Subject: Motorized toy crane for our science workshops

We run after-school science workshops for children from eight years up. We need a motorized toy crane, as a science kit, that lifts a small object, swings it round and sets it down. We own the cranes and our technicians repair them, so they should manage with ordinary hand tools. We need 3,000 a year.

Two children share a crane. Each controls one motion from a seat 400 mm away, with a hand control no larger than 90 x 40 x 30 mm. They should see how the drive works.

The payload is 15 g. The hook must reach at least 110 mm from the turning centre, go all the way round, and travel at least 130 mm up and down. It should move at 40 to 80 mm/s, and a full turn should take 5 to 10 s. When a child lets go, the motion stops and the load stays up. If hook or jib is blocked with the control held, nothing may break or overheat. Children will pick the crane up by its jib.

It may take up 140 x 100 mm of table, the jib apart, and stand 240 mm high. Everything together, with cells, may weigh 320 g. It runs indoors at 3 V on the AA cells that we stock, and draws 0.6 W with both motions running. IEC 62115 for electric toys applies.

It must fit our building sets, which have 2 mm axles and M2 screws in holes 5 mm apart. We will order whatever suits those sets for them too, in larger numbers.

The maker should be an ordinary toy and model firm: a moulding shop with its toolroom, a machine shop, sheet cutting, printing and packing, and outside suppliers for castings, springs, pressings, wire parts, rubber and electronics.

# The design

**What 15 g at the hook asks for**

The payload pulls 0.15 N. At a 128 mm reach it tilts the crane with 19 N mm, which is little for any beam. Three other cases set the design:

- tipping, because the whole crane weighs only about 150 g
- a blocked hook or jib with the button held
- a child lifting the crane by its jib

**Where the slew axis and the motors go**

| Choice | Taken | Alternative and why it loses |
|---|---|---|
| Slew axis | 25 mm from one end of a 120 x 90 mm base | In the middle of a 140 mm base the outer gearbox post stands 3 mm from the edge. That leaves 1.3 mm of plate beside its screw hole. |
| Hoist motor | On the mast, behind the axis | In the base, its string must pass up through the 4 mm slew shaft, and the children can't see the drive. |
| Last slew stage | Worm on 88 teeth | A 14-tooth pinion on the same gear gives 25:1 with the two spur stages, so 119 rpm. It also lets the jib drift. |
| First hoist stage | Rubber belt | With gears alone, a stalled motor pulls the string with 6.5 N. The belt slips at 3.3 N. |
| Cells | Side by side | End to end, two AA cells are 101 mm long, over the 90 mm limit. |

With the jib to the left, the payload acts 107 mm outside the feet. The base plate (25.3 g, 56 mm inside them) and the slew motor (21 g, 66 mm inside) alone balance 26 g. With the jib to the rear, the base plate and the hoist motor also balance 26 g. The rest of the crane adds to this; I expect about 50 g. No ballast is needed.

**Mast and jib from one beam**

Both are the same 150 x 10 x 10 mm ABS channel, with 2.2 mm holes at 5 mm pitch, so it also serves the building sets. Two pairs of holes are reamed to 2.03 mm for the winch axles. In 2.2 mm holes each axle could tilt 0.2 mm over 10 mm. The two overhung gears would then part by up to 0.56 mm of their 1 mm working depth.

The corner bracket alone joins jib to mast. If the crane hangs from the jib's tip, 1.5 N x 135 mm bends its 1.6 mm leg. At a screw hole that gives 61 MPa, the hole's notch and a child's jerk not counted, so the bracket is glass-filled nylon.

**Turning the jib**

Two 14:28 spur stages and the worm give 352:1, or 8.5 rpm from 3,000. The worm's lead angle is 5.7 degrees, so friction holds the jib without a brake.

The turntable runs in two plain bearings 20 mm apart, one in the base plate and one in a clear disc. The turntable gear sits under the disc and keeps the mast from lifting out.

**Lifting the hook**

The belt gives 2.5:1 and the gears 5:1, so the drum turns at 240 rpm. Its 4 mm core and 0.6 mm string lift at 58 mm/s, and at 73 mm/s on the second layer. The winch gear is also the drum's second flange, and it keeps the belt pulley and its axle from sliding out of the mast.

| Axis | Needed | Rated | Blocked |
|---|---|---|---|
| Slew | about 2 N mm of friction | 0.4 x 352 x 0.2 = 28 N mm | 141 N mm, or 1.1 N at the hook |
| Hoist | 0.15 x 2.9 = 0.44 N mm, plus friction | 0.4 x 12.5 x 0.6 = 3 N mm | belt slips at 7.5 N mm |

**Materials and processes**

The beams, wheels and handsets also go into the building sets, so their moulds pay. The flat plates need no tool.

| Pieces | Material | Process |
|---|---|---|
| Base plate, bearing disc, top plate, motor plate, hook | acrylic, 2 mm | laser-cut; slew bearings finished in a jig |
| Gearbox housing and cover, mast socket, beams, handset cases, battery covers, buttons | ABS, clear for the gearbox cover | injection moulded |
| Motor pinion, output gear, worm, turntable gear and block, pulleys, drum, winch gear, sheaves | acetal | injection moulded |
| Compound gear | PA6 | injection moulded |
| Corner bracket | PA6-GF30 | injection moulded |
| Collars | HDPE | injection moulded |
| Axles, worm shaft | cold-heading steel | headed from wire, knurled |
| Slew shaft | stainless steel 303 | turned, flat milled |
| Cell contacts and bridges | phosphor bronze | stamped, bent, plated |
| Switch boards | FR4 | etched, soldered |
| Labels | PET film | die-cut |

Moulded walls carry about 0.6 degrees of draft. Each headed shaft has an upset flange, so wheels are pressed on to a stop and the end float needs no setting.

Bought parts are the two type 300 motors, belt, nylon standoffs, screws, nuts, gear pin, inserts, switches, fuses (not drawn), leads and their connectors, string and cells.

**Two handsets, two circuits**

Each handset holds two AA cells and drives one motor through two changeover switches. One button runs it one way, the other the other way. With none or both pressed, no current leaves the cells and the motor is shorted, which slows it. A resettable 0.5 A fuse guards against a shorted lead.

Each handset has about two thirds of a metre of lead from a keyed plug. The leads are knotted under the base, and the hoist motor's wires inside the mast, so a pull doesn't reach the motors' lugs. The hoist lead hangs in a free loop that allows half a turn each way.

**Building and repairing it**

1. Screw feet and posts to the base. Set in the closed gearbox, then the slew shaft with its gear, the disc and the top plate.
2. Build mast, jib and winch on the bench, where each axle can lie on an anvil while its wheels are pressed on.
3. Lower this onto the slew shaft, tighten two set screws, reeve the string, tie on the hook and splice the leads.
4. Build each handset upside down and plug in its lead.

To change the belt, one collar comes off and both winch axles draw out. Six screws open the gearbox once it is out of the base.

**Check against the brief**

| Target | Verdict |
|---|---|
| 3,000 a year | Met by these processes; not costed |
| Payload 15 g | Met; at least 26 g before tipping |
| Reach 110 mm | Met, 128 mm |
| All the way round | Met for one turn, 180 degrees each way; no stop guards the lead, which a held button winds tight, so the slew needs a stop that still allows the full turn, or slip rings |
| Hook travel 130 mm | Met, 156 mm |
| Hook 40 to 80 mm/s | To be tested; 58 to 73 mm/s at 3,000 motor rpm, but the motor must stay between 2,080 and 3,290 rpm on fresh and worn cells, or the belt ratio must change |
| Full turn 5 to 10 s | To be tested; 7 s at the same speed, but the smaller fuse slows the slew motor |
| Motion stops, load stays up | To be tested, run-on included; the shorted motor only slows the hoist, so friction must hold 0.44 / 12.5 = 0.035 N mm at the motor, or the winch needs a brake |
| Blocked with control held | Missed; the hoist belt slips, but only after a caught hook has tipped the crane, and the slew motor stalls at up to 0.4 A, under its 0.5 A fuse; one that holds 0.1 A and trips below the stall current has to be found by trial on fresh and worn cells, as its own few ohms lower that current: with 5 ohms it is 3 / (7.5 + 5) = 0.24 A on fresh cells, but 0.16 A on worn ones of 2 V together, and such a fuse usually trips at 0.2 A |
| Lifted by the jib | To be tested; 61 MPa in the bracket |
| Table space 140 x 100 mm, height 240 mm | Met, leads apart: 127 x 90 mm with the hoist motor's swing over the left edge, and 215.5 mm |
| 320 g in all | Estimated 280 g; to be weighed |
| Controls 90 x 40 x 30 mm, 400 mm away | Met, 80 x 32 x 25.5 mm over plug and buttons; leads of about 680 and 650 mm reach 400 mm from every side, as the way round the base to the far corner takes 97 + 90 + 400 = 587 mm; half a metre would do only with a child at each end of the base |
| 3 V, 0.6 W | 2 x 3 V x 0.1 A = 0.6 W, with no margin; to be tested |
| Drive in view | Met; the hoist is open, and the gearbox cover is clear ABS with a 10 mm label beside the gears, as behind a black one only the slew motor and the worm stage would show; the clear cover's wear as a bearing is to be tested |
| Building-set holes | Met, 2.2 mm holes at 5 mm pitch for M2 screws and 2 mm axles |
| IEC 62115 | To be tested; captive cover screws and polarity signs are provided |
| Hand tools | Partly met; wheels pressed on axles need a small press, so spare shafts come with their wheels on, the worm shaft in a gearbox cover too; pliers must still be shown to seat the collars and a new motor's pinion or pulley, which can't pass its mounting hole |

I accept the play; the other two weak spots stay open:

- **Jib pushed by hand:** the slew has no clutch. A 5 N push at the tip puts 29 N on the worm and about 330 MPa in its 2 mm shaft, enough to bend it. The turntable needs a slip clutch that lets go well below that.
- **Play:** backlash and end float let the hook move about 2 mm sideways (0.34 x 128 / 22).
- **Cells:** only the moulded signs keep a cell from going in the wrong way round. One reversed cell cancels the other, two reverse the motor; the IEC 62115 tests must cover both.

**A caught hook still tips the crane**

The winch can pull 3.3 N, so it tips the crane before the belt slips. The drum needs a slip clutch that carries the payload's 0.44 N mm plus friction and lets go before the crane tips; its setting is to be tested. The 26 g that the crane surely balances is 0.26 x 2.3 = 0.6 N mm on the drum's first layer, which leaves little room above the payload. How the drum turns on its axle, and what spring presses it, has to be worked out.

The model below has neither this clutch, nor the slew's clutch and stop, nor the slew motor's smaller fuse. All hold up its release, and so do the tests left open above, with those of the clear cover's wear and of the pliers.

design.py (build123d, millimetres) builds the pieces and their assembly, and ends with product, the parts list, where each made piece names the folder of its shop programs. Its other words: bodies: what moves as one, the first standing still; joins: how the copies of a body hold; joints: a tree, each at 0 in the pose drawn; holds_by: the pair that keeps a setting, or hand, or load; stops: copies that meet at the end of a range; couples: gears, screws, belts and cables; cables: drawn only; order: each copy with the way it comes from, and how far; show: about six seconds of the product at work; in_place: wound, tied or threaded where it sits; carries: the load of its use; yearly: how many are made in a year; spec: the ratings, loads, sizes and flows of such a product; drives: what moves each axis; tools: tool points with their payload. Part 1 of 2:

FILE: design.py
"""Tabletop slewing jib crane kit with two wired handsets."""
import math

from build123d import *


# ---- pose
SLEW = 37                       # jib, from +x toward +y
HOOK_DROP, HOOK_YAW = 65, 55    # hook's eye under the jib's centre line; its plane from +x

# ---- shared sizes
DRAFT = 0.6
SHEET = 2                       # all acrylic plates
PRESS = 0.02                    # of the wheels on their knurls, which carry the torque: the thin acetal hubs stretch 1%
LEAD_IN = 0.3                   # chamfer at the mouth of each pressed bore
AXLE_D, AXLE_L, AXLE_CHAMFER = 2, 30, 0.3
AXLE_KNURL = (18.5, 29)         # from the rear end
STOP_D, STOP_T, TAIL_D = 3.6, 0.6, 1.6          # each shaft's upset flange and reduced end: wheels and collars are pressed home on them
PRESS_BORE, RUN_BORE = AXLE_D - PRESS, 2.2
HUB_D = 5
M2_CLEAR, M25_CLEAR, M3_CLEAR, NUT_AF = 2.2, 2.8, 3.4, 4
TAPPER_L, TAPPER_PILOT, TAPPER_CLEAR, TAPPER_BOSS = 9.5, 1.75, 2.5, 4.6
MODULE, PRESSURE_ANGLE, BACKLASH = 0.5, 20, 0.14
TIP_ROOM = MODULE / 4
LABEL_T = 0.2

# ---- base
BASE_L, BASE_W, BASE_R = 120, 90, 4
BASE_X = 35                     # middle of the plate from the slew axis
FOOT_H, FOOT_INSET, STANDOFF_AF = 8, 4, 5.5
DECK = FOOT_H + SHEET
FEET = [(BASE_X + sx * (BASE_L / 2 - FOOT_INSET), sy * (BASE_W / 2 - FOOT_INSET)) for sy in (-1, 1) for sx in (-1, 1)]
POST_Y, DISC_POST_H, EAR_W = 27, 18, 8
DISC_POSTS = [(0, -POST_Y), (0, POST_Y)]
DISC_POST_HOLE = 3.1                            # drilled in one jig with the slew bearings, so that the screws locate the disc
DISC_D, DISC_Z = 41, DECK + DISC_POST_H
PIVOT_D, JOURNAL_D = 3, 8                       # reamed slew bearings in base plate and disc
PIVOT_PLAY, JOURNAL_PLAY = 0.1, 0.1
GRIP_D = 2.6                                    # each lead goes down through one hole, is knotted, and comes up through the next
SLEW_GRIP, HOIST_GRIP = [(63, 39), (71, 40)], [(-10, 40), (-2, 40)]

# ---- slew gearbox
BOX_X, BOX_L, BOX_H, BOX_R = 38, 46, 30, 1
BOX_FRONT, BOX_BACK = 17.5, 37
BOX_WALL, COVER_T, BULKHEAD_T = 1.5, 2, 2
DRIVE_Z = DECK + BOX_H / 2                      # height of all three shafts
BOX_POSTS = [(BOX_X + s * 29, POST_Y) for s in (-1, 1)]
TOP_L, TOP_W = 47, 23
COVER_TONGUE, TOP_TONGUE, TOP_TONGUE_PITCH, TONGUE_H, SLOT_PLAY = 34, 8, 32, 1.8, 0.2
CRUSH, CRUSH_R = 0.1, 0.5                       # ribs on the lower tongue press it against its slot's front and far end
CLAMP = 0.15                                    # two pads stand so far over the posts: the top plate is sprung down on them
TOP_Z = DECK + BOX_H + CLAMP
GEAR_RELIEF, GEAR_RELIEF_W = 1.4, 9             # bevel on the cover's edge, where the turntable gear passes
CHAMBER = 7.3                                   # gear room between cover and bulkhead
THRUST_H, END_FLOAT = 0.8, 0.4
WORM_BEARING, WORM_BEARING_L, WORM_FLOAT = 2.1, 3, 0.2
RELIEF_D, RELIEF_H = 3.2, 0.4                   # room for the gate mark on a neighbour's hub
BULKHEAD_Y = BOX_FRONT + COVER_T + CHAMBER      # its front face
GEARS_Y = BULKHEAD_Y - THRUST_H - END_FLOAT / 2
GEARS_L = CHAMBER - 2 * THRUST_H - END_FLOAT
OUTPUT_Y = BULKHEAD_Y - THRUST_H - WORM_FLOAT / 2 - STOP_T
OUTPUT_L = CHAMBER - 2 * THRUST_H - WORM_FLOAT - STOP_T
BOX_SCREWS = [(x, z) for x in (-20, -5, 20) for z in (-12, 12)]
BOX_PINION, BOX_WHEEL, BOX_SHIFT = 14, 28, 0.2  # two equal spur stages
BOX_FACE = 2.3
BOX_CENTRES = MODULE * (BOX_PINION + BOX_WHEEL) / 2
PINION_FLOAT = 0.5                              # the motor pinion is shut in between bulkhead and cover
GEAR_PIN_L, PIN_SEAT = 10, 2.1                  # the pin is shut in between cover and motor
TABLE_TEETH, TABLE_FACE, TABLE_WEB, TABLE_RIM_D = 88, 5, 1.8, 39
TABLE_HUB_H = 8                                 # its flat bears the stalled motor and a push on the jib
WORM_PITCH_D, WORM_L, WORM_BORE = 5, 10, TAIL_D - PRESS
WORM_ADDENDUM, TABLE_ADDENDUM = 0.65, 0.6       # long teeth stay in mesh through the play of both shafts
WORM_LEAD = math.pi * MODULE
WORM_X = (MODULE * TABLE_TEETH + WORM_PITCH_D) / 2
COMPOUND_X, SLEW_MOTOR_X = WORM_X + BOX_CENTRES, WORM_X + 2 * BOX_CENTRES
WORM_SHAFT_L, WORM_SHAFT_Y = 42, 36
WORM_SHAFT_KNURLS = ((11.2, 15), (32, 41))      # from the rear end
BOX_LABEL_D, BOX_LABEL_AT = 10, (55.5, 25)      # beside the gears, which show through the clear cover

# ---- turntable
SHAFT_D, SHAFT_FLAT = 4, 1.2                    # the flat's distance from the axis
SHAFT_Z, SHAFT_L, PIVOT_L, SHAFT_CHAMFER = 7.5, 38, 3.2, 0.3
TABLE_PRESS, BLOCK_BORE = 0.06, 4.03            # the gear is pressed on, round and flat alike; the block is reamed
TABLE_TOP = DRIVE_Z + TABLE_FACE / 2
TABLE_Z = TABLE_TOP - TABLE_HUB_H               # the gear's hub stands on the end of the flat
BLOCK, BLOCK_H, BLOCK_R, BLOCK_Z = 29, 11.5, 2.5, 36
BLOCK_WALL, BLOCK_WEB, BLOCK_BOSS_D, THRUST_D = 2.2, 2, 6, 11
SET_SCREW_D, SET_SCREW_L, SET_SCREW_WAYS = 3, 12, (-90, 180)
SOCKET_Z = BLOCK_Z + BLOCK_H
FLANGE, FLANGE_T, FLANGE_R, FLANGE_PITCH, FLANGE_SCREW_D = 25, 2.2, 2, 20, 2.5
SOCKET, SOCKET_H = 14.3, 17.5
SOCKET_SEAT, SOCKET_FLOOR, SOCKET_GRIP, SOCKET_PRESS = 4.5, 1.8, 2.9, 0.08

# ---- mast and jib
BEAM, BEAM_L, BEAM_WALL, PITCH = 10, 150, 1.5, 5
RIB_T, RIB_FIRST, RIB_PITCH, RIBS = 1.1, 12.5, 20, 7
MAST_TOP = SOCKET_Z + SOCKET_SEAT + BEAM_L
JIB_Z, JIB_TAIL, REACH = MAST_TOP + BEAM / 2, 5 * PITCH, 24 * PITCH
BRACKET_LEG, BRACKET_T, BRACKET_SCREWS = 20, 1.6, (PITCH, 3 * PITCH)
WINCH_AT, PULLEY_AT, MOTOR_AT = (n * PITCH for n in (12, 15, 25))      # from the mast's top
WINCH_Z, PULLEY_Z, HOIST_MOTOR_Z = (MAST_TOP - at for at in (WINCH_AT, PULLEY_AT, MOTOR_AT))
WINCH_BEARING = 2.03            # two holes are reamed, or the overhung gears would tilt out of mesh
FOOT_BOSS_L, FOOT_BOSS_W = 8.5, 4.4             # takes the screw that holds the mast in its socket
MAST_GRIP_Z = HOIST_MOTOR_Z - 2 * PITCH         # the hoist motor's wires are knotted behind this hole of the rear flank
HOIST_MOTOR_X, MOTOR_PLATE_W, MOTOR_PLATE_END = -18.5, 20, 4.6

# ---- type 300 motor
MOTOR_D, MOTOR_L, MOTOR_BOSS_D, MOTOR_BOSS_H, MOTOR_SCREWS = 24.4, 12.3, 6.2, 1.7, 17
MOTOR_SHAFT_L, MOTOR_FLAT, MOTOR_LUG_ANGLE, MOTOR_LUG_GAP, MOTOR_LUG_L = 8, 0.7, 205, 1.6, 1.5
MOTOR_PRESS = 0.04              # a light press on the shaft; its flat carries the torque
VENT_D = 1.2                    # pinion and pulley stop on the shaft's end, with this hole in their floor
MOTOR_RPM, MOTOR_RATED, MOTOR_STALL = 3000, 0.0004, 0.002       # torques in N m, on two cells through fuse and lead
BELT_SLIP = 0.001               # N m at the motor: in a jam the belt slips before the motor stalls

# ---- winch: distances in front of the mast's middle plane
THRUST_OUT = BEAM / 2 + END_FLOAT / 2           # the axle's flange; its collar lies as far behind
HUB_OUT = THRUST_OUT + STOP_T                   # where the hubs begin
AXLE_BACK = 12
STRING_D, STRING_OUT, BELT_D, BELT_OUT = 0.6, 8.5, 1, 10.5
WINCH_TEETH, WINCH_PINION, WINCH_SHIFT = 50, 10, 0.25
WINCH_GEAR_OUT, WINCH_FACE, WINCH_HUB_H = 13, 2, 3.5
DRUM_CORE_D, DRUM_FLANGE_D, DRUM_FLANGE_T, DRUM_FLANGE_OUT, DRUM_EYE = 4, 16, 1.2, 6.3, (3.8, 1)
KNOT_SEAT_D = 2.4               # countersink behind the drum's eye: the string's knot lies in it, clear of the mast
PULLEY_D, PULLEY_BELT_R, PULLEY_W, PINION_L = 15.5, 7, 4, 4.5
MOTOR_PULLEY_D, MOTOR_BELT_R, MOTOR_PULLEY_OUT, MOTOR_PULLEY_L, MOTOR_PULLEY_EDGE = 6.8, 2.8, 7.5, 6.3, 0.4
SHEAVE_D, SHEAVE_GROOVE_R, SHEAVE_W, SHEAVE_RIM_D, WHEEL_WEB = 17, 7.2, 5, 12, 1.5
COLLAR_D, COLLAR_L, COLLAR_BORE = 5, 3.5, TAIL_D - 0.08
SHEAVE_R, DRUM_R = SHEAVE_GROOVE_R + STRING_D / 2, (DRUM_CORE_D + STRING_D) / 2
HOOK_EYE_D, HOOK_HEAD_R = 2, 4
HOOK_UP, HOOK_DOWN = 48, 108
WRAPS = 8.25                    # turns of string left on the drum

# ---- handset: x across, y from its front end, z from the table
HAND_W, HAND_L, HAND_H, HEAD_H, HAND_R, HAND_EDGE = 32, 78, 18, 21, 4, 2
HAND_WALL, SEAM, SLOPE = 1.3, 4.5, (52, 59)
HANDSETS = [(112, -33), (144.6, -37)]
BUTTON_X, BUTTON_Y, BUTTON_D, BUTTON_TOP, BUTTON_TRAVEL = 7.5, 67.5, 6.2, 25.5, 0.8
BUTTON_FLANGE, BUTTON_BORE, SLEEVE_T = 3, 6.7, 0.9
NOTCH_W, NOTCH_DEEP, NOTCH_R, NOTCH_Z = 6.6, 2.8, 2.7, 10.5
LATCH_W, LATCH_T, LATCH_TOP, LATCH_BARB, LATCH_PLAY = 4.4, 1, 14.5, 0.5, 0.2
LATCH_FACE = HAND_WALL + 0.2
LATCH_TRAVEL = 1.4              # of its tip, to the wall behind it; the barb is free at 1
LABEL_W, LABEL_L, LABEL_R, LABEL_Y = 23, 41, 1, 29.5
CELL_D, CELL_L, CELL_X, CELL_Y, CELL_Z = 14.3, 50.3, 7.35, 6.3, 8.7     # IEC LR6
CRADLES, CRADLE_T, CRADLE_R = (17, 45), 1.3, 7.3
SIGNS, SIGN_L, SIGN_W, SIGN_H = (11.5, 49.5), 4, 0.9, 0.3              # polarity signs under the cells (IEC 62115)
STRIP_T, LEAF_W, LEAF_BEND_R, LEAF_REACH = 0.3, 5, 0.6, 3               # cell contacts
LEAF_PRELOAD = 1                # how far a cell presses each leaf back: 1 N on the shortest LR6, 3.3 N on the longest
LEAF_TOP, LEAF_TAIL, LEAF_LEAN, LEAF_TURN = 15.9, 2.2, 16, 52
BRIDGE_W, BRIDGE_BAR, TAB_W, TAB_L = 28.6, 3, 1.2, 2.6
WING_W, WING_TOP, BARBS, BARB_H, BARB_L = 1.8, 11, (6.6, 8.8), 0.5, 1.6  # the bridge's barbs bite 0.2 into the case's sides
BRIDGE_Y, CONTACT_Y = CELL_Y - LEAF_REACH, CELL_Y + CELL_L + LEAF_REACH  # backs of the strips
BOARD_W, BOARD_T, BOARD_SPAN, BOARD_NOTCH = 26.6, 1.6, (57.4, 76.3), 5.2
BOARD_TOP = SEAM + BOARD_T
PARTITION_T, COVER_SCREW_Y = 1.2, 60.8
CAPTIVE_L, CAPTIVE_THREAD, CAPTIVE_NECK = 8, 3, 1.4                     # the cover's captive M2 screw (IEC 62115)
SEAT_Z, SEAT_T, SEAT_TAP, TUBE_D = 1.8, 1, 2, 4.6                       # the seat is tapped M2: the screw's thread goes through it and can't fall back
INSERT_D, INSERT_L, INSERT_BOSS = 3, 4, 5.6
SWITCH_W, SWITCH_L, SWITCH_H, SWITCH_OFFSET = 5.8, 12.8, 6.5, 2         # subminiature micro switch, type D2F
STEM_W, STEM_T, SWITCH_PITCH = 2.9, 1.2, 5.08
BUTTON_Z = BOARD_TOP + SWITCH_H + BUTTON_TRAVEL
SWITCHES = [(s * BUTTON_X, BUTTON_Y) for s in (-1, 1)]
SWITCH_PINS = [(0, SWITCH_OFFSET + k * SWITCH_PITCH) for k in (-1, 0, 1)]       # common, make, break
JACK_W, JACK_L, JACK_H, JACK_WALL, JACK_MOUTH, JACK_PITCH = 5.9, 7.6, 4.8, 0.5, 6.25, 2     # JST PH socket in the rear wall
PLUG_NOSE, PLUG_GRIP, PLUG_KEY = 4.85, 2, 2.4
JACK_Y = HAND_L - 0.3 - JACK_MOUTH              # its pins
PIN_HOLE, TAB_HOLE, JACK_HOLE = 1.2, 1.5, 0.75
LEAD_PADS = [(s * JACK_PITCH / 2, JACK_Y) for s in (-1, 1)]
LEAD_D, KNOT_D, KNOT_L = 1, 3.6, 2.5
SPLICE_D, SPLICE_L = 2, 8
COIL_R, COIL_BEHIND, COIL_TURNS = 11, 20, (8.75, 6.75)                  # each handset has two thirds of a metre of lead, whose slack lies coiled behind it

UP = (Align.CENTER, Align.CENTER, Align.MIN)
DOWN = (Align.CENTER, Align.CENTER, Align.MAX)


def tan(degrees):
    return math.tan(math.radians(degrees))


def polar(r, degrees):
    return r * math.cos(math.radians(degrees)), r * math.sin(math.radians(degrees))


def gear_outline(teeth, shift=0.0, addendum=MODULE, dedendum=MODULE + TIP_ROOM):
    """Involute spur gear with a tooth on +x."""
    pitch_r, alpha = MODULE * teeth / 2, math.radians(PRESSURE_ANGLE)
    base_r, tip_r, root_r = pitch_r * math.cos(alpha), pitch_r + MODULE * shift + addendum, pitch_r + MODULE * shift - dedendum
    thick = MODULE * (math.pi / 2 + 2 * shift * math.tan(alpha)) - BACKLASH / 2

    def half(r):
        roll = math.acos(min(base_r / r, 1))
        return math.degrees(thick / (2 * pitch_r) + math.tan(alpha) - alpha - math.tan(roll) + roll)

    start, step = max(base_r, root_r), 360 / teeth
    radii = [start + (tip_r - start) * f for f in (0, 0.15, 0.4, 0.7, 1)]
    with BuildLine(mode=Mode.PRIVATE) as tooth:
        for side in (-1, 1):
            Spline([polar(r, side * half(r)) for r in radii])
            if start > root_r:
                Line(polar(root_r, side * half(start)), polar(start, side * half(start)))
        ThreePointArc(polar(tip_r, -half(tip_r)), (tip_r, 0), polar(tip_r, half(tip_r)))
        ThreePointArc(polar(root_r, half(start)), polar(root_r, step / 2), polar(root_r, step - half(start)))
    outline = Face(Wire([edge.rotate(Axis.Z, k * step) for k in range(teeth) for edge in tooth.edges()]))
    return outline if outline.normal_at().Z > 0 else -outline


def d_section(diameter, flat):
    """A round with one flat, which looks toward -y."""
    with BuildSketch(mode=Mode.PRIVATE) as section:
        Circle(diameter / 2)
        with Locations((0, -flat)):
            Rectangle(diameter, diameter, align=(Align.CENTER, Align.MAX), mode=Mode.SUBTRACT)
    return section.sketch


def mouth(builder):
    """The edges of a wheel's bore in its lowest face."""
    return builder.faces().sort_by(Axis.Z)[0].inner_wires()[0].edges()


def groove_section(bottom_r, rim_r, z, round_r, flare=20):
    """A round-bottomed V groove, as (radius, height)."""
    dr, dz = polar(round_r, 90 + flare)
    centre, out = bottom_r + round_r, rim_r + 0.5
    wide = dz + (out - centre - dr) * tan(flare)
    with BuildSketch(mode=Mode.PRIVATE) as section:
        with BuildLine():
            ThreePointArc((centre + dr, z + dz), (bottom_r, z), (centre + dr, z - dz))
            Polyline((centre + dr, z - dz), (out, z - wide), (out, z + wide), (centre + dr, z + dz))
        make_face()
    return Plane.XZ * section.sketch


def dish_section(inner_r, outer_r, face_z, floor_z):
    """The drafted hollow between a wheel's hub and rim."""
    lean = abs(face_z - floor_z) * tan(3)
    with BuildSketch(mode=Mode.PRIVATE) as section:
        Polygon((inner_r, face_z), (outer_r, face_z), (outer_r - lean, floor_z), (inner_r + lean, floor_z), align=None)
    return Plane.XZ * section.sketch


# ================================================================ acrylic plates

def make_base_plate(pivot=PIVOT_D, post=DISC_POST_HOLE):
    with BuildPart() as plate:
        with BuildSketch():
            with Locations((BASE_X, 0)):
                RectangleRounded(BASE_L, BASE_W, BASE_R)
            with Locations(FEET + BOX_POSTS):
                Circle(M3_CLEAR / 2, mode=Mode.SUBTRACT)
            with Locations(DISC_POSTS):
                Circle(post / 2, mode=Mode.SUBTRACT)
            with Locations(SLEW_GRIP + HOIST_GRIP):
                Circle(GRIP_D / 2, mode=Mode.SUBTRACT)
            Circle(pivot / 2, mode=Mode.SUBTRACT)
            # the slot's front and its far end set the worm's place
            with Locations((BOX_X - SLOT_PLAY / 2, BOX_FRONT + (COVER_T + SLOT_PLAY) / 2)):
                Rectangle(COVER_TONGUE + SLOT_PLAY, COVER_T + SLOT_PLAY, mode=Mode.SUBTRACT)
        extrude(amount=SHEET)
    return plate.part


def make_bearing_disc(journal=JOURNAL_D, post=DISC_POST_HOLE):
    with BuildPart() as disc:
        with BuildSketch() as outline:
            Circle(DISC_D / 2)
            SlotCenterToCenter(2 * POST_Y, EAR_W, rotation=90)
            fillet([v for v in outline.vertices() if abs(math.hypot(v.X, v.Y) - DISC_D / 2) < 0.01 and abs(v.X) < EAR_W], 1.5)
            Circle(journal / 2, mode=Mode.SUBTRACT)
            with Locations(DISC_POSTS):
                Circle(post / 2, mode=Mode.SUBTRACT)
        extrude(amount=SHEET)
    return disc.part


def make_top_plate():
    with BuildPart() as plate:
        with BuildSketch() as outline:
            RectangleRounded(TOP_L, TOP_W, 1.5)
            SlotCenterToCenter(BOX_POSTS[1][0] - BOX_POSTS[0][0], EAR_W)
            fillet([v for v in outline.vertices() if abs(abs(v.X) - TOP_L / 2) < 0.01 and abs(v.Y) < EAR_W / 2 + 0.01], 1.5)
            with Locations([(x - BOX_X, 0) for x, _ in BOX_POSTS]):
                Circle(M3_CLEAR / 2, mode=Mode.SUBTRACT)
            with Locations((0, BOX_FRONT + COVER_T / 2 - POST_Y)):
                with GridLocations(TOP_TONGUE_PITCH, 0, 2, 1):
                    Rectangle(TOP_TONGUE + 2 * SLOT_PLAY, COVER_T + SLOT_PLAY, mode=Mode.SUBTRACT)
        extrude(amount=SHEET)
    return plate.part


def make_motor_plate():
    nose, half, waist = MOTOR_D / 2, MOTOR_PLATE_W / 2, -BEAM / 2
    leave = polar(nose, 79)
    with BuildPart() as plate:
        with BuildSketch() as outline:
            with BuildLine():
                upper, lower = (HOIST_MOTOR_X + leave[0], leave[1]), (HOIST_MOTOR_X + leave[0], -leave[1])
                ThreePointArc(upper, (HOIST_MOTOR_X - nose, 0), lower)
                Polyline(lower, (waist, -half), (MOTOR_PLATE_END, -half), (MOTOR_PLATE_END, half), (waist, half), upper)
            make_face()
            fillet(outline.vertices().group_by(Axis.X)[-1], 0.5)
            fillet([v for v in outline.vertices() if abs(v.X - waist) < 0.01], 20)
            with Locations([(0, k * PITCH) for k in (-1, 0, 1)] + [(HOIST_MOTOR_X, s * MOTOR_SCREWS / 2) for s in (-1, 1)]):
                Circle(M2_CLEAR / 2, mode=Mode.SUBTRACT)
            with Locations((HOIST_MOTOR_X, 0)):
                Circle(MOTOR_BOSS_D / 2 + 0.15, mode=Mode.SUBTRACT)
        extrude(amount=SHEET)
    return plate.part


def make_hook():
    """The eye is the origin; the throat is 12 mm."""
    brow, nape = polar(HOOK_HEAD_R, 20), polar(HOOK_HEAD_R, 205)
    neck, back, tip_out = (-3.2, -8.2), (-6, -13), (13.3, -20.6)
    chin, throat, tip_in = (1.8, -11), (-0.4, -14.2), (10.2, -19.4)
    with BuildPart() as hook:
        with BuildSketch():
            with BuildLine():
                ThreePointArc(brow, (0, HOOK_HEAD_R), nape)
                ThreePointArc(nape, (-2.8, -5), neck)
                Line(neck, back)
                ThreePointArc(back, (2.8, -28.4), tip_out)
                ThreePointArc(tip_out, (12.3, -18.5), tip_in)
                ThreePointArc(tip_in, (4.2, -24), throat)
                Line(throat, chin)
                ThreePointArc(chin, (4.4, -5), brow)
            make_face()
            Circle(HOOK_EYE_D / 2, mode=Mode.SUBTRACT)
        extrude(amount=SHEET)
    return hook.part


# ================================================================ slew drive
# Housing and cover: the origin lies in the middle of the box's face, z points to the front.

def box_room():
    """The gear chamber, seen along the shafts."""
    with BuildSketch(mode=Mode.PRIVATE) as room:
        RectangleRounded(BOX_L - 2 * BOX_WALL, BOX_H - 2 * BOX_WALL, 0.5)
        for x, y in BOX_SCREWS:
            with Locations((x, math.copysign(BOX_H / 2, y))):
                RectangleRounded(TAPPER_BOSS + (2 if abs(x) > BOX_L / 3 else 0), BOX_H - 2 * abs(y) + TAPPER_BOSS, 2, mode=Mode.SUBTRACT)
    return room.sketch


def make_gearbox_housing():
    """z = 0 is the bulkhead's front face. Its inside is"""
    bay, pad_l = BOX_BACK - BULKHEAD_Y - BULKHEAD_T, 4
    rear = Plane.XY.offset(-BULKHEAD_T)
    worm, pin, motor = ((x - BOX_X, 0) for x in (WORM_X, COMPOUND_X, SLEW_MOTOR_X))
    with BuildPart() as housing:
        with BuildSketch(rear):
            RectangleRounded(BOX_L, BOX_H, BOX_R)
            with Locations((0, BOX_H / 2)):
                with GridLocations(BOX_L - 2 * BOX_R - pad_l, 0, 2, 1):
                    Rectangle(pad_l, 2 * CLAMP)
        extrude(amount=BULKHEAD_T)
        # gear chamber with its screw bosses
        with BuildSketch():
            RectangleRounded(BOX_L, BOX_H, BOX_R)
        extrude(amount=CHAMBER, taper=DRAFT)
        extrude(Plane.XY.offset(CHAMBER) * box_room(), amount=-CHAMBER, taper=DRAFT, mode=Mode.SUBTRACT)
        # motor bay, open to the top plate
        with BuildSketch(rear):
            RectangleRounded(BOX_L, BOX_H, BOX_R)
            with Locations((0, BOX_WALL)):
                RectangleRounded(BOX_L - 2 * BOX_WALL, BOX_H, 0.5, mode=Mode.SUBTRACT)
        extrude(amount=-bay, taper=DRAFT)
        # thrust faces, and the worm shaft's rear bearing
        with Locations(worm, pin):
            Cylinder(HUB_D / 2, THRUST_H, align=UP)
        with Locations((*worm, -BULKHEAD_T)):
            Cone(HUB_D / 2, HUB_D / 2 + bay * tan(2), bay, align=DOWN)
        with Locations((*worm, THRUST_H)):
            CounterBoreHole(WORM_BEARING / 2, WORM_BEARING / 2 + 0.1, THRUST_H + BULKHEAD_T + bay - WORM_BEARING_L)
        with Locations((*pin, THRUST_H)):
            CounterBoreHole(PIN_SEAT / 2, RELIEF_D / 2, RELIEF_H)
        with Locations(motor):
            Hole(MOTOR_BOSS_D / 2 + 0.05)
            with GridLocations(0, MOTOR_SCREWS, 1, 2):
                Hole(M2_CLEAR / 2)
        pilot = TAPPER_L - COVER_T + 0.7
        with Locations([(x, y, CHAMBER) for x, y in BOX_SCREWS]):
            Cone(TAPPER_PILOT / 2 - pilot * tan(DRAFT), TAPPER_PILOT / 2, pilot, align=DOWN, mode=Mode.SUBTRACT)
    return housing.part


def make_gearbox_cover():
    """z = 0 is the inner face."""
    lip_h, lip_t, lip_play, socket = 1.2, 1.1, 0.05, 1.8
    rib, rib_y = SLOT_PLAY + CRUSH - CRUSH_R, -(BOX_H + TONGUE_H) / 2
    worm, pin = ((x - BOX_X, 0) for x in (WORM_X, COMPOUND_X))
    with BuildPart() as cover:
        with BuildSketch():
            RectangleRounded(BOX_L, BOX_H, BOX_R)
            with Locations((0, -BOX_H / 2)):
                RectangleRounded(COVER_TONGUE, 2 * TONGUE_H, 0.5)
            with Locations((0, BOX_H / 2)):
                with GridLocations(TOP_TONGUE_PITCH, 0, 2, 1):
                    RectangleRounded(TOP_TONGUE, 2 * TONGUE_H, 0.5)
            with Locations((-COVER_TONGUE / 2 - rib, rib_y + 0.2)):
                Circle(CRUSH_R)
        extrude(amount=COVER_T)
        with Locations((0, rib_y, -rib)):
            with GridLocations(COVER_TONGUE - 4, 0, 2, 1):
                Sphere(CRUSH_R)
        with BuildSketch(Plane.XZ):
            Polygon((-BOX_L / 2, COVER_T), (-BOX_L / 2, COVER_T - GEAR_RELIEF), (GEAR_RELIEF - BOX_L / 2, COVER_T), align=None)
        extrude(amount=GEAR_RELIEF_W / 2, both=True, mode=Mode.SUBTRACT)
        # lips that register in the chamber
        with BuildSketch():
            across = BOX_H - 2 * BOX_WALL - 2 * lip_play - lip_t
            with Locations((7, 0)):
                with GridLocations(0, across, 1, 2):
                    Rectangle(15, lip_t)
            along = BOX_L / 2 - BOX_WALL - lip_play - lip_t / 2
            with Locations((along, 0)):
                Rectangle(lip_t, 14)
            with Locations((-along, 7.5), (-along, -7.5)):
                Rectangle(lip_t, 3)
        extrude(amount=-lip_h)
        with Locations(worm, pin):
            Cylinder(HUB_D / 2, THRUST_H, align=DOWN)
        with Locations(Location((*worm, -THRUST_H), (180, 0, 0))):
            CounterBoreHole(WORM_BEARING / 2, RELIEF_D / 2, RELIEF_H)
        with Locations((*pin, -THRUST_H)):
            Cylinder(PIN_SEAT / 2, socket, align=UP, mode=Mode.SUBTRACT)
        with Locations(BOX_SCREWS):
            Hole(TAPPER_CLEAR / 2)
    return cover.part


def motor_bore():
    return d_section(AXLE_D - MOTOR_PRESS, MOTOR_FLAT - MOTOR_PRESS / 2)


def make_motor_pinion():
    length = CHAMBER - 2 * PINION_FLOAT
    with BuildPart() as pinion:
        extrude(gear_outline(BOX_PINION, BOX_SHIFT), amount=length)
        extrude(motor_bore(), amount=MOTOR_SHAFT_L - BULKHEAD_T - PINION_FLOAT, mode=Mode.SUBTRACT)
        chamfer(mouth(pinion), LEAD_IN)
        Hole(VENT_D / 2)
    return pinion.part


def make_compound_gear():
    with BuildPart() as gear:
        extrude(Rot(0, 0, 180 / BOX_WHEEL) * gear_outline(BOX_WHEEL, -BOX_SHIFT), amount=BOX_FACE)
        extrude(Plane.XY.offset(BOX_FACE) * gear_outline(BOX_PINION, BOX_SHIFT), amount=GEARS_L - BOX_FACE)
        Hole(RUN_BORE / 2)
    return gear.part


def make_output_gear():
    with BuildPart() as gear:
        Cylinder(HUB_D / 2, OUTPUT_L - BOX_FACE, align=UP)
        extrude(Plane.XY.offset(OUTPUT_L - BOX_FACE) * gear_outline(BOX_WHEEL, -BOX_SHIFT), amount=BOX_FACE)
        Hole(PRESS_BORE / 2)
        chamfer(mouth(gear), LEAD_IN)
    return gear.part


def make_worm():
    """One right-handed start. The groove is on +x at z = 0."""
    pitch_r = WORM_PITCH_D / 2
    root_r, out_r = pitch_r - TABLE_ADDENDUM - TIP_ROOM, pitch_r + WORM_ADDENDUM + 0.05
    half = lambda r: WORM_LEAD / 4 + BACKLASH / 4 + (r - pitch_r) * tan(PRESSURE_ANGLE)
    with BuildPart(mode=Mode.PRIVATE) as turn:
        with BuildLine() as path:
            Helix(WORM_LEAD, WORM_LEAD, pitch_r)
        with BuildSketch(Plane.XZ):
            Polygon((root_r, -half(root_r)), (out_r, -half(out_r)), (out_r, half(out_r)), (root_r, half(root_r)), align=None)
        sweep(path=path.line, is_frenet=True)
    with BuildPart() as worm:
        Cylinder(pitch_r + WORM_ADDENDUM, WORM_L, align=UP, rotation=(0, 0, 45))
        for k in range(-1, math.ceil(WORM_L / WORM_LEAD) + 1):
            add(Pos(0, 0, k * WORM_LEAD) * turn.part, mode=Mode.SUBTRACT)
        Hole(WORM_BORE / 2)
        Cone(WORM_BORE / 2 + LEAD_IN, WORM_BORE / 2, LEAD_IN, align=UP, mode=Mode.SUBTRACT)     # lead-in, and seat on the shaft's step
    return worm.part


def flange_profile(z):
    """A shaft's upset flange from z upward, as (radius, height)."""
    return [(AXLE_D / 2, z), (STOP_D / 2, z), (STOP_D / 2, z + STOP_T), (AXLE_D / 2, z + STOP_T)]


def axle_profile():
    """From the rear end: the collar's tail and step, the journal, the flange, the wheels' seat."""
    r, tail, step = AXLE_D / 2, TAIL_D / 2, AXLE_BACK - THRUST_OUT - LEAD_IN
    return [(0, 0), (tail - AXLE_CHAMFER, 0), (tail, AXLE_CHAMFER), (tail, step), (r, step + r - tail), *flange_profile(AXLE_BACK + THRUST_OUT),
            (r, AXLE_L - AXLE_CHAMFER), (r - AXLE_CHAMFER, AXLE_L), (0, AXLE_L)]


def worm_shaft_profile():
    """From the rear end: a journal, the flange, the gear's seat and the other journal, the worm's step and tail."""
    r, tail, step = AXLE_D / 2, TAIL_D / 2, WORM_SHAFT_Y - WORM_L / 2 + LEAD_IN
    return [(0, 0), (r - AXLE_CHAMFER, 0), (r, AXLE_CHAMFER), *flange_profile(WORM_SHAFT_Y - OUTPUT_Y - STOP_T), (r, step - r + tail), (tail, step),
            (tail, WORM_SHAFT_L - AXLE_CHAMFER), (tail - AXLE_CHAMFER, WORM_SHAFT_L), (0, WORM_SHAFT_L)]


def make_axle():
    with BuildPart() as axle:
        with BuildSketch(Plane.XZ):
            Polygon(*axle_profile(), align=None)
        revolve()
    return axle.part


def make_worm_shaft():
    """Its flange takes the worm's thrust, and the force that presses the worm on."""
    with BuildPart() as shaft:
        with BuildSketch(Plane.XZ):
            Polygon(*worm_shaft_profile(), align=None)
        revolve()
    return shaft.part


# ================================================================ turntable

def make_slew_shaft():
    with BuildPart() as shaft:
        Cylinder((PIVOT_D - PIVOT_PLAY) / 2, PIVOT_L, align=UP)
        with Locations((0, 0, PIVOT_L)):
            Cylinder(SHAFT_D / 2, SHAFT_L - PIVOT_L, align=UP)
        ends = shaft.edges().filter_by(GeomType.CIRCLE).sort_by(Axis.Z)
        chamfer([ends[0], ends[-1]], SHAFT_CHAMFER)
        with Locations((0, -SHAFT_FLAT, TABLE_Z - SHAFT_Z)):
            Box(SHAFT_D, SHAFT_D, SHAFT_L, align=(Align.CENTER, Align.MAX, Align.MIN), mode=Mode.SUBTRACT)
    return shaft.part


def make_turntable_gear():
    web_z = TABLE_HUB_H - TABLE_WEB
    with BuildPart() as gear:
        extrude(Plane.XY.offset(TABLE_HUB_H - TABLE_FACE) * gear_outline(TABLE_TEETH, 0, TABLE_ADDENDUM, WORM_ADDENDUM + TIP_ROOM), amount=TABLE_FACE)
        Cylinder(JOURNAL_D / 2 + 0.5, TABLE_HUB_H, align=UP)
        revolve(dish_section(JOURNAL_D / 2, TABLE_RIM_D / 2, 0, web_z), mode=Mode.SUBTRACT)    # cored from below
        extrude(d_section(SHAFT_D - TABLE_PRESS, SHAFT_FLAT - TABLE_PRESS / 2), amount=TABLE_HUB_H, mode=Mode.SUBTRACT)
        chamfer(mouth(gear), LEAD_IN)
    return gear.part


def make_turntable_block(set_screw=SET_SCREW_D, flange_screw=FLANGE_SCREW_D, bore=BLOCK_BORE):
    """z = 0 is the level of the set screws. Cored from both sides down to a web"""
    half, mid_z = BLOCK_H / 2, BLOCK_Z + BLOCK_H / 2
    thrust, foot = DISC_Z + SHEET - mid_z, TABLE_TOP - mid_z
    inside = BLOCK - 2 * BLOCK_WALL
    with BuildPart() as block:
        with BuildSketch():
            RectangleRounded(BLOCK, BLOCK, BLOCK_R)
        extrude(amount=half, taper=DRAFT)
        with BuildSketch(Plane.XY.offset(BLOCK_WEB / 2)):
            RectangleRounded(inside, inside, 3)
        extrude(amount=half, taper=-DRAFT, mode=Mode.SUBTRACT)
        with BuildSketch(Plane.XY.offset(half)):
            with GridLocations(FLANGE_PITCH, FLANGE_PITCH, 2, 2):
                RectangleRounded(BLOCK_BOSS_D, BLOCK_BOSS_D, 1.5)
        extrude(amount=-half, taper=-DRAFT)
        mirror(about=Plane.XY)
        # hub: the journal runs in the bearing disc, the shoulder rests on it
        with BuildSketch(Plane.XZ):
            journal, hub = (JOURNAL_D - JOURNAL_PLAY) / 2, JOURNAL_D / 2
            relief = (RELIEF_D + SHAFT_D - AXLE_D) / 2
            Polygon((0, foot + RELIEF_H), (relief, foot + RELIEF_H), (relief, foot),
                    (journal - 0.3, foot), (journal, foot + 0.3), (journal, thrust), (THRUST_D / 2, thrust),
                    (THRUST_D / 2 + 0.15, 0), (hub + 0.1, 0), (hub, half - 1), (0, half - 1), align=None)
        revolve()
        for way in SET_SCREW_WAYS:
            with Locations(Rot(0, 0, way) * Rot(0, 90, 0)):
                Cylinder(BLOCK_BOSS_D / 2, BLOCK / 2 - 1, align=UP)
        for way in SET_SCREW_WAYS:
            with Locations(Rot(0, 0, way) * Rot(0, 90, 0)):
                Cylinder(set_screw / 2, BLOCK, align=UP, mode=Mode.SUBTRACT)
        Hole(bore / 2)
        with GridLocations(FLANGE_PITCH, FLANGE_PITCH, 2, 2):
            Hole(flange_screw / 2)
            Cylinder(M25_CLEAR / 2, half, align=UP, mode=Mode.SUBTRACT)
    return block.part


def make_mast_socket():
    with BuildPart() as socket:
        with BuildSketch():
            RectangleRounded(FLANGE, FLANGE, FLANGE_R)
        extrude(amount=FLANGE_T)
        with BuildSketch(Plane.XY.offset(FLANGE_T)):
            RectangleRounded(SOCKET, SOCKET, 0.8)
        extrude(amount=SOCKET_H - FLANGE_T, taper=DRAFT)
        # the mast is a push fit, with a lead-in
        with BuildSketch(Plane.XY.offset(SOCKET_SEAT + SOCKET_GRIP)) as pocket:
            Rectangle(BEAM - SOCKET_PRESS, BEAM - SOCKET_PRESS)
        extrude(amount=-SOCKET_GRIP, mode=Mode.SUBTRACT)
        extrude(Plane.XY.offset(SOCKET_SEAT + SOCKET_GRIP) * pocket.sketch_local, amount=SOCKET_H, taper=-DRAFT, mode=Mode.SUBTRACT)
        chamfer(socket.faces().sort_by(Axis.Z)[-1].inner_wires()[0].edges(), 0.5)
        with BuildSketch():     # cored under the seat
            RectangleRounded(BEAM, BEAM, 0.5)
        extrude(amount=SOCKET_SEAT - SOCKET_FLOOR, taper=2, mode=Mode.SUBTRACT)
        Hole(TAPPER_CLEAR / 2)  # the mast's screw
        with GridLocations(FLANGE_PITCH, FLANGE_PITCH, 2, 2):
            Hole(M25_CLEAR / 2)
    return socket.part


# ================================================================ mast, jib and winch

def make_beam(bearing=WINCH_BEARING, pilot=True):
    """A ribbed channel along x, open toward -z."""
    lean, holes = BEAM * tan(DRAFT), BEAM_L // PITCH - 1
    motor_rib = MOTOR_AT - PITCH / 2        # carries the squeeze of the motor plate's upper screw
    ribs = sorted([motor_rib] + [RIB_FIRST + k * RIB_PITCH for k in range(RIBS)])
    cells = zip([BEAM_WALL] + [x + RIB_T / 2 for x in ribs], [x - RIB_T / 2 for x in ribs] + [BEAM_L - BEAM_WALL])
    with BuildPart() as beam:
        with BuildSketch(Plane.XZ):
            Polygon((0, 0), (BEAM_L, 0), (BEAM_L - lean, BEAM), (lean, BEAM), align=None)
        extrude(amount=BEAM / 2, both=True)
        with BuildSketch():
            for start, end in cells:
                with Locations(((start + end) / 2, 0)):
                    RectangleRounded(end - start, BEAM - 2 * BEAM_WALL, 0.4)
        extrude(amount=BEAM - BEAM_WALL, taper=DRAFT, mode=Mode.SUBTRACT)
        with BuildSketch(Plane.XY.offset((BEAM - FOOT_BOSS_W) / 2)):
            with Locations((BEAM_L - FOOT_BOSS_L, 0)):
                Rectangle(FOOT_BOSS_L - BEAM_WALL / 2, FOOT_BOSS_W, align=(Align.MIN, Align.CENTER))
        extrude(amount=(BEAM + FOOT_BOSS_W - BEAM_WALL) / 2, taper=-DRAFT)
        with Locations((BEAM_L / 2, 0, BEAM)):
            with GridLocations(PITCH, 0, holes, 1):
                Hole(RUN_BORE / 2, BEAM_WALL + 0.5)
        with BuildSketch(Plane.XZ):
            for x in range(PITCH, BEAM_L, PITCH):
                with Locations((x, BEAM / 2)):
                    Circle((bearing if x in (WINCH_AT, PULLEY_AT) else RUN_BORE) / 2)
        extrude(amount=BEAM, both=True, mode=Mode.SUBTRACT)
        if pilot:
            with Locations(Location((BEAM_L, 0, BEAM / 2), (0, 90, 0))):
                Hole(TAPPER_PILOT / 2, FOOT_BOSS_L + 0.2)
    return beam.part


def make_corner_bracket():
    """The outer corner lies on the y axis; the legs point to -x and -z."""
    lean = (BRACKET_LEG - BRACKET_T) * tan(DRAFT)
    stations = [k * PITCH for k in (1, 2, 3)]
    stop, heel = NUT_AF / 2 + 0.08 - PITCH, BRACKET_T + 0.9       # a step in the corner keeps the inner nut from turning
    with BuildPart() as bracket:
        with BuildSketch(Plane.XZ) as profile:
            Polygon((0, 0), (-BRACKET_LEG, 0), (-BRACKET_LEG, -BRACKET_T), (stop, -BRACKET_T), (stop, -heel), (-BRACKET_T, -heel),
                    (lean - BRACKET_T, -BRACKET_LEG), (0, -BRACKET_LEG), align=None)
            fillet(profile.vertices().sort_by_distance((-BRACKET_T, -heel, 0))[0], 0.3)
        extrude(amount=BEAM, both=True)
        with BuildSketch(Plane.YZ):
            Polygon((-BEAM / 2, 0), (lean - BEAM / 2, -BRACKET_LEG), (BEAM / 2 - lean, -BRACKET_LEG), (BEAM / 2, 0), align=None)
        extrude(amount=2 * BRACKET_LEG, both=True, mode=Mode.INTERSECT)
        with Locations([(-s, 0, 0) for s in stations], [Location((0, 0, -s), (0, 90, 0)) for s in stations]):
            Hole(M2_CLEAR / 2, BRACKET_T + 0.5)
    return bracket.part


def make_winch_gear():
    dish_r, dish = MODULE * WINCH_TEETH / 2 - 2, 0.4
    with BuildPart() as gear:
        extrude(gear_outline(WINCH_TEETH, -WINCH_SHIFT), amount=WINCH_FACE)
        revolve(dish_section(HUB_D / 2 - 0.5, dish_r, WINCH_FACE, WINCH_FACE - dish), mode=Mode.SUBTRACT)
        Cylinder(HUB_D / 2, WINCH_HUB_H, align=UP)
        with Locations(Rot(180, 0, 0)):
            CounterBoreHole(PRESS_BORE / 2, RELIEF_D / 2, RELIEF_H)
        with Locations((0, 0, RELIEF_H)):
            Cone(PRESS_BORE / 2 + LEAD_IN, PRESS_BORE / 2, LEAD_IN, align=UP, mode=Mode.SUBTRACT)
    return gear.part


def make_drum():
    """The winch gear is its second flange."""
    flange_z, length = DRUM_FLANGE_OUT - HUB_OUT, WINCH_GEAR_OUT - HUB_OUT
    core_z, core_r = flange_z + DRUM_FLANGE_T, DRUM_CORE_D / 2
    lean = (length - core_z) * tan(DRAFT) / 2
    with BuildPart() as drum:
        with BuildSketch(Plane.XZ):
            Polygon((0, 0), (core_r, 0), (core_r, flange_z), (DRUM_FLANGE_D / 2, flange_z), (DRUM_FLANGE_D / 2, core_z),
                    (core_r + lean, core_z), (core_r - lean, length), (0, length), align=None)
        revolve()
        Hole(PRESS_BORE / 2)
        chamfer(mouth(drum), LEAD_IN)
        with Locations(Location((0, -DRUM_EYE[0], flange_z), (180, 0, 0))):     # the string is knotted through here before the axle goes in
            CounterSinkHole(DRUM_EYE[1] / 2, KNOT_SEAT_D / 2, counter_sink_angle=90)
    return drum.part


def make_belt_pulley():
    """Belt pulley and winch pinion in one."""
    groove_z = BELT_OUT - HUB_OUT
    back, face = groove_z - PULLEY_W / 2, groove_z + PULLEY_W / 2
    with BuildPart() as pulley:
        with BuildSketch():
            Circle(HUB_D / 2)
        extrude(amount=back, taper=-DRAFT)
        with Locations((0, 0, back)):
            Cylinder(PULLEY_D / 2, PULLEY_W, align=UP)
        revolve(dish_section(HUB_D / 2 + 0.04, PULLEY_BELT_R - 2, back, face - WHEEL_WEB), mode=Mode.SUBTRACT)
        revolve(groove_section(PULLEY_BELT_R - BELT_D / 2, PULLEY_D / 2, groove_z, BELT_D / 2 + 0.05), mode=Mode.SUBTRACT)
        extrude(Plane.XY.offset(face) * gear_outline(WINCH_PINION, WINCH_SHIFT), amount=PINION_L)
        Hole(PRESS_BORE / 2)
        Cone(RUN_BORE / 2, PRESS_BORE / 2, back, align=UP, mode=Mode.SUBTRACT)         # lead-in
    return pulley.part


def make_motor_pulley():
    with BuildPart() as pulley:
        Cylinder(MOTOR_PULLEY_D / 2, MOTOR_PULLEY_L, align=UP)
        chamfer(pulley.edges().filter_by(GeomType.CIRCLE), MOTOR_PULLEY_EDGE)
        revolve(groove_section(MOTOR_BELT_R - BELT_D / 2, MOTOR_PULLEY_D / 2, BELT_OUT - MOTOR_PULLEY_OUT, BELT_D / 2 + 0.05), mode=Mode.SUBTRACT)
        extrude(motor_bore(), amount=BEAM / 2 + MOTOR_SHAFT_L - MOTOR_PULLEY_OUT, mode=Mode.SUBTRACT)
        chamfer(mouth(pulley), LEAD_IN)
        Hole(VENT_D / 2)
    return pulley.part


def make_sheave():
    mid = STRING_OUT - HUB_OUT
    with BuildPart() as sheave:
        with Locations((0, 0, mid)):
            Cylinder(SHEAVE_D / 2, SHEAVE_W)
            fillet(sheave.edges().filter_by(GeomType.CIRCLE), 0.4)
            Cylinder(HUB_D / 2, 2 * mid)
        for way in (-1, 1):
            revolve(dish_section(HUB_D / 2, SHEAVE_RIM_D / 2, mid + way * SHEAVE_W / 2, mid + way * WHEEL_WEB / 2), mode=Mode.SUBTRACT)
        revolve(groove_section(SHEAVE_GROOVE_R, SHEAVE_D / 2, mid, STRING_D / 2 + 0.15, 30), mode=Mode.SUBTRACT)
        Hole(PRESS_BORE / 2)
        chamfer(mouth(sheave), LEAD_IN)
    return sheave.part


def make_collar():
    with BuildPart() as collar:
        with BuildSketch():
            Circle(COLLAR_D / 2)
        extrude(amount=COLLAR_L, taper=1)
        Hole(COLLAR_BORE / 2)
        chamfer(mouth(collar), LEAD_IN)         # it seats on the axle's step, which sets the end float
    return collar.part


# ================================================================ handset

def handset_plan(inset):
    with BuildSketch(mode=Mode.PRIVATE) as plan:
        with Locations((0, HAND_L / 2)):
            RectangleRounded(HAND_W - 2 * inset, HAND_L - 2 * inset, HAND_R - inset)
    return Plane.XY.offset(SEAM) * plan.sketch


def case_form(inset=0.0):
    """The case above the seam as a solid: its outside, or with an inset its room."""
    shift = inset * math.tan(math.atan2(HEAD_H - HAND_H, SLOPE[1] - SLOPE[0]) / 2)
    kinks = [(SLOPE[0] + shift, HAND_H - inset), (SLOPE[1] + shift, HEAD_H - inset)]
    with BuildPart(mode=Mode.PRIVATE) as form:
        extrude(handset_plan(inset), amount=HEAD_H, taper=DRAFT)
        with BuildSketch(Plane.YZ) as side:
            Polygon((-1, 0), (HAND_L + 1, 0), (HAND_L + 1, HEAD_H - inset), kinks[1], kinks[0], (-1, HAND_H - inset), align=None)
            fillet([v for v in side.vertices() if 0 < v.X < HAND_L], 4)
        extrude(amount=HAND_W, both=True, mode=Mode.INTERSECT)
        tops = [f for f in form.faces() if f.normal_at().Z > 0.5]
        fillet([e for f in tops for e in f.edges() if abs(e.center().X) > 1 or not SLOPE[0] - 3 < e.center().Y < SLOPE[1] + 3], HAND_EDGE - inset)
    return form.part


def cover_form(inset=0.0):
    with BuildPart(mode=Mode.PRIVATE) as form:
        extrude(handset_plan(inset), amount=inset - SEAM, taper=DRAFT)
        fillet(form.edges().group_by(Axis.Z)[0], HAND_EDGE - inset)
    return form.part


def latch_notch():
    """The thumb notch in the case's front end; its floor is the latch's ledge."""
    with BuildPart(mode=Mode.PRIVATE) as notch:
        with BuildSketch(Plane.XY.offset(HAND_H + 1)):
            RectangleRounded(NOTCH_W, 2 * NOTCH_DEEP, NOTCH_R)
        extrude(amount=NOTCH_Z - HAND_H - 1, taper=3)
    return notch.part


def jack_notch():
    """The opening for the lead's socket in the case's rear end; it is open toward the seam."""
    half, top = JACK_W / 2 + 0.2, BOARD_TOP + JACK_H + 0.2
    foot = half + (top - SEAM + 1) * tan(3)
    with BuildPart(mode=Mode.PRIVATE) as notch:
        with BuildSketch(Plane.XZ.offset(-HAND_L)):
            Polygon((-foot, SEAM - 1), (foot, SEAM - 1), (half, top), (-half, top), align=None)
        extrude(amount=2 * HAND_WALL, both=True)
    return notch.part


def cradles(root_z, tip_z):
    """Cross ribs that seat both cells."""
    with BuildPart(mode=Mode.PRIVATE) as ribs:
        with BuildSketch(Plane.XY.offset(root_z)):
            with Locations([(0, y) for y in CRADLES]):
                Rectangle(HAND_W - 2 * HAND_WALL + 0.6, CRADLE_T)
        extrude(amount=tip_z - root_z, taper=DRAFT)
        with BuildSketch(Plane.XZ):
            with Locations((-CELL_X, CELL_Z), (CELL_X, CELL_Z)):
                Circle(CRADLE_R)
        extrude(amount=-HAND_L, mode=Mode.SUBTRACT)
    return ribs.part

def make_handset_case():
    inner, hidden = HAND_W / 2 - HAND_WALL, case_form(HAND_WALL / 2)
    stop_y, sleeve_z = LATCH_FACE + LATCH_T + LATCH_TRAVEL, BUTTON_Z + BUTTON_FLANGE + 0.2
    step_x = (CELL_X + LEAF_W / 2 + BRIDGE_W / 2 - WING_W) / 2
    with BuildPart(mode=Mode.PRIVATE) as fittings:
        # a wall round the latch stops it before it is overbent
        with BuildSketch(Plane.XY.offset(NOTCH_Z)):
            RectangleRounded(NOTCH_W + 2, 2 * (stop_y + 1), 1.4)
        extrude(amount=HAND_H - NOTCH_Z, taper=-DRAFT)
        with BuildSketch(Plane.XY.offset(NOTCH_Z)):
            RectangleRounded(NOTCH_W + 0.2, 2 * stop_y, 0.5)
        extrude(amount=HAND_H - NOTCH_Z, taper=DRAFT, mode=Mode.SUBTRACT)
        # partition behind the cell contacts, and the bosses of insert and screw; the board lies on their edges
        with BuildSketch(Plane.XY.offset(BOARD_TOP)):
            with Locations((0, CONTACT_Y + 0.15 + PARTITION_T / 2)):
                Rectangle(HAND_W, PARTITION_T - 0.2)
        extrude(amount=HEAD_H, taper=-DRAFT)
        for y, d in ((COVER_SCREW_Y, INSERT_BOSS), (BUTTON_Y, TAPPER_BOSS)):
            with BuildSketch(Plane.XY.offset(BOARD_TOP)):
                with Locations((0, y)):
                    Circle(d / 2)
            extrude(amount=HEAD_H, taper=-DRAFT)
        # sleeves guide the buttons
        with BuildSketch(Plane.XY.offset(sleeve_z)):
            with Locations(SWITCHES):
                Circle(BUTTON_BORE / 2 + SLEEVE_T)
        extrude(amount=HEAD_H - sleeve_z, taper=-DRAFT)
        # the cell bridge has a rib behind each leaf; each end is pinched between two more, and stops on the rear one's step
        with BuildSketch(Plane.XY.offset(SEAM + 1)):
            with Locations((-CELL_X, 0), (CELL_X, 0)):
                Rectangle(1, 2 * (BRIDGE_Y - 0.12))
            with Locations((-step_x, 0), (step_x, 0)):
                Rectangle(0.9, 2 * BRIDGE_Y)
            with Locations([(s * inner, BRIDGE_Y + STRIP_T + 0.6) for s in (-1, 1)]):
                Rectangle(2 * (inner - BRIDGE_W / 2 + 1.3), 1.2)
        extrude(amount=HAND_H, taper=-DRAFT)
        with BuildSketch(Plane.XY.offset(SEAM + BRIDGE_BAR)):
            with Locations((-step_x, 0), (step_x, 0)):
                Rectangle(1, 2 * (BRIDGE_Y + STRIP_T + 0.3))
        extrude(amount=HAND_H, taper=-DRAFT)
        add(cradles(HAND_H - HAND_WALL / 2, CELL_Z + 4))
        # plus at the left cell's rear end and the right cell's front end, minus at the others
        with BuildSketch(Plane.XY.offset(HAND_H - HAND_WALL - SIGN_H)):
            with Locations([(s * CELL_X, y) for s in (-1, 1) for y in SIGNS]):
                Rectangle(SIGN_L, SIGN_W)
            with Locations((CELL_X, SIGNS[0]), (-CELL_X, SIGNS[1])):
                Rectangle(SIGN_W, SIGN_L)
        extrude(amount=2 * SIGN_H)
        add(hidden, mode=Mode.INTERSECT)
    with BuildPart() as case:
        add(case_form())
        add(case_form(HAND_WALL), mode=Mode.SUBTRACT)
        add(fittings.part)
        # two grooves across the slope
        with BuildSketch(Plane.YZ):
            for f in (1 / 3, 2 / 3):
                with Locations((SLOPE[0] + f * (SLOPE[1] - SLOPE[0]), HAND_H + f * (HEAD_H - HAND_H) + 0.3)):
                    Circle(0.55)
        extrude(amount=HAND_W, both=True, mode=Mode.SUBTRACT)
        add([latch_notch(), jack_notch()], mode=Mode.SUBTRACT)
        with BuildSketch(Plane.XY.offset(HEAD_H)):
            with Locations(SWITCHES):
                Circle(BUTTON_BORE / 2)
        extrude(amount=sleeve_z - HEAD_H, taper=-DRAFT, mode=Mode.SUBTRACT)
        # holes for the board's screw and the cover's insert
        for y, d in ((COVER_SCREW_Y, INSERT_D - 0.7), (BUTTON_Y, TAPPER_PILOT - 0.24)):
            with BuildSketch(Plane.XY.offset(HEAD_H - HAND_WALL - 0.6)):
                with Locations((0, y)):
                    Circle(d / 2)
            extrude(amount=-HEAD_H, taper=-DRAFT, mode=Mode.SUBTRACT)
        with Locations((0, COVER_SCREW_Y, BOARD_TOP)):
            Cylinder(INSERT_D / 2, INSERT_L + 1, align=UP, mode=Mode.SUBTRACT)
    return case.part


def cover_tab():
    """It registers against the case's side and partition. Its ramps draw the cover home against the latch's push."""
    length, width, ramp_y, ramp_x = 2.8, 1.2, 1.2, 0.18
    x, y, knee = HAND_W / 2 - HAND_WALL - 0.1, CONTACT_Y + 0.2, BOARD_TOP + 0.3
    sections = ((HAND_WALL - 0.2, 0, 0, 0), (knee, 0.06, 0.06, 0.06), (CELL_Z + 0.3, 0.09, ramp_x, ramp_y))
    with BuildPart(mode=Mode.PRIVATE) as tab:
        for z, lean, side, back in sections:
            with BuildSketch(Plane.XY.offset(z)):
                with Locations((x - side, y - back)):
                    Rectangle(width - side - lean, length - back - lean, align=(Align.MAX, Align.MAX))
        loft(ruled=True)
        with BuildSketch(Plane.XY.offset(HAND_WALL - 0.2)):      # a web ties it to the wall
            with Locations((x, y - length / 2)):
                Rectangle(0.6, length - 0.2)
        extrude(amount=SEAM - HAND_WALL + 0.2, taper=DRAFT)
        mirror(about=Plane.YZ)
    return tab.part


def make_battery_cover(seat_hole=SEAT_TAP):
    face, barb_z, nose, rim_z = LATCH_FACE, NOTCH_Z + LATCH_PLAY, HAND_WALL - LATCH_BARB, SEAM - 0.1
    seat_top = SEAT_Z + SEAT_T
    with BuildPart() as cover:
        add(cover_form())
        add(cover_form(HAND_WALL), mode=Mode.SUBTRACT)
        add(cradles(HAND_WALL / 2, SEAM - 0.2) & cover_form(HAND_WALL / 2))
        with BuildSketch(Plane.YZ):
            Polygon((HAND_WALL - 0.2, HAND_WALL - 0.2), (face + LATCH_T + 0.15, HAND_WALL - 0.2), (face + LATCH_T, LATCH_TOP), (face, LATCH_TOP),
                    (face, barb_z + 2.5), (nose, barb_z + 0.8), (nose, barb_z), (face, barb_z), (face, SEAM), (HAND_WALL - 0.2, SEAM), align=None)
        extrude(amount=LATCH_W / 2, both=True)
        add(cover_tab())
        # a tongue shuts the notch under the lead's socket
        with BuildSketch(Plane.XY.offset(SEAM)):
            with Locations((0, HAND_L - HAND_WALL / 2)):
                Rectangle(JACK_W + 0.4, HAND_WALL - 0.2)
        extrude(amount=BOARD_T - 0.1, taper=3)
        # ribs under the switches take a thumb's force off the board's screw
        with BuildSketch(Plane.XY.offset(HAND_WALL - 0.2)):
            with Locations([(x, y - 0.5) for x, y in SWITCHES]):
                Rectangle(SWITCH_W + 1, 1.1)
        extrude(amount=rim_z - HAND_WALL + 0.2, taper=DRAFT)
        # recessed seat of the captive screw, and a tube that holds its whole thread when it is undone
        with Locations((0, COVER_SCREW_Y, HAND_WALL)):
            Cylinder(TUBE_D / 2 + 1.2, seat_top - HAND_WALL, align=UP)
        with Locations((0, COVER_SCREW_Y, seat_top)):
            Cone(TUBE_D / 2, TUBE_D / 2 - 0.1, BOARD_TOP - seat_top, align=UP)
            Cone(M2_CLEAR / 2 + 0.1, M2_CLEAR / 2 + 0.15, BOARD_TOP - seat_top, align=UP, mode=Mode.SUBTRACT)
        with Locations(Location((0, COVER_SCREW_Y, 0), (180, 0, 0))):
            CounterBoreHole(seat_hole / 2, TUBE_D / 2, SEAT_Z)
    return cover.part


def make_button():
    """Its flange keeps it in the case, and lands on the switch at the end of the stroke; z = 0 is its lower end."""
    height, core_d, web, cap = BUTTON_TOP - BUTTON_Z, 4.2, 1, 1.8
    with BuildPart() as button:
        Cylinder(BUTTON_D / 2 + 1, BUTTON_FLANGE, align=UP)
        with BuildSketch(Plane.XY.offset(BUTTON_FLANGE)):
            Circle(BUTTON_D / 2 + 0.1)
        extrude(amount=height - BUTTON_FLANGE, taper=DRAFT)
        fillet(button.edges().sort_by(Axis.Z)[-1], 0.7)
        with BuildSketch():     # cored on both sides of a web, which rests on the switch's stem
            Circle(core_d / 2)
            Rectangle(web, core_d, mode=Mode.SUBTRACT)
        extrude(amount=height - cap, taper=DRAFT, mode=Mode.SUBTRACT)
    return button.part


def leaf_runs(foot_z):
    """A contact leaf from its foot: (straight length, angle of the bend after it).
    It rises, folds over, leans out to the cell's axis and turns back as a lead-in."""
    r = LEAF_BEND_R + STRIP_T / 2
    second = 90 - LEAF_LEAN
    sin, cos = math.sin(math.radians(LEAF_LEAN)), math.cos(math.radians(LEAF_LEAN))
    slant = (LEAF_TOP - STRIP_T / 2 - r * (1 - sin) - r * sin - CELL_Z) / cos
    crown = LEAF_REACH + LEAF_PRELOAD - STRIP_T - r - r * cos - slant * sin - r * (1 - cos)
    return [(LEAF_TOP - STRIP_T / 2 - r - foot_z, 90), (crown, second), (slant, LEAF_TURN), (LEAF_TAIL, 0)]


def leaf_section(foot_z):
    """The leaf seen from the side, as (y, z); its back lies at y = 0."""
    r = LEAF_BEND_R + STRIP_T / 2
    with BuildSketch(mode=Mode.PRIVATE) as section:
        with BuildLine():
            at, heading = Vector(STRIP_T / 2, foot_z), 90
            for length, angle in leaf_runs(foot_z):
                at = PolarLine(at, length, heading) @ 1
                if angle:
                    at = JernArc(at, polar(1, heading), r, -angle) @ 1
                    heading -= angle
        trace(line_width=STRIP_T)
    return Plane.YZ * section.sketch


# Both contacts are drawn as bent, reaching into the cells that press them back
def make_cell_contact():
    with BuildPart() as contact:
        extrude(leaf_section(BOARD_TOP), amount=LEAF_W / 2, both=True)
        with Locations((0, STRIP_T / 2, BOARD_TOP)):
            Box(TAB_W, STRIP_T, TAB_L, align=DOWN)
    return contact.part
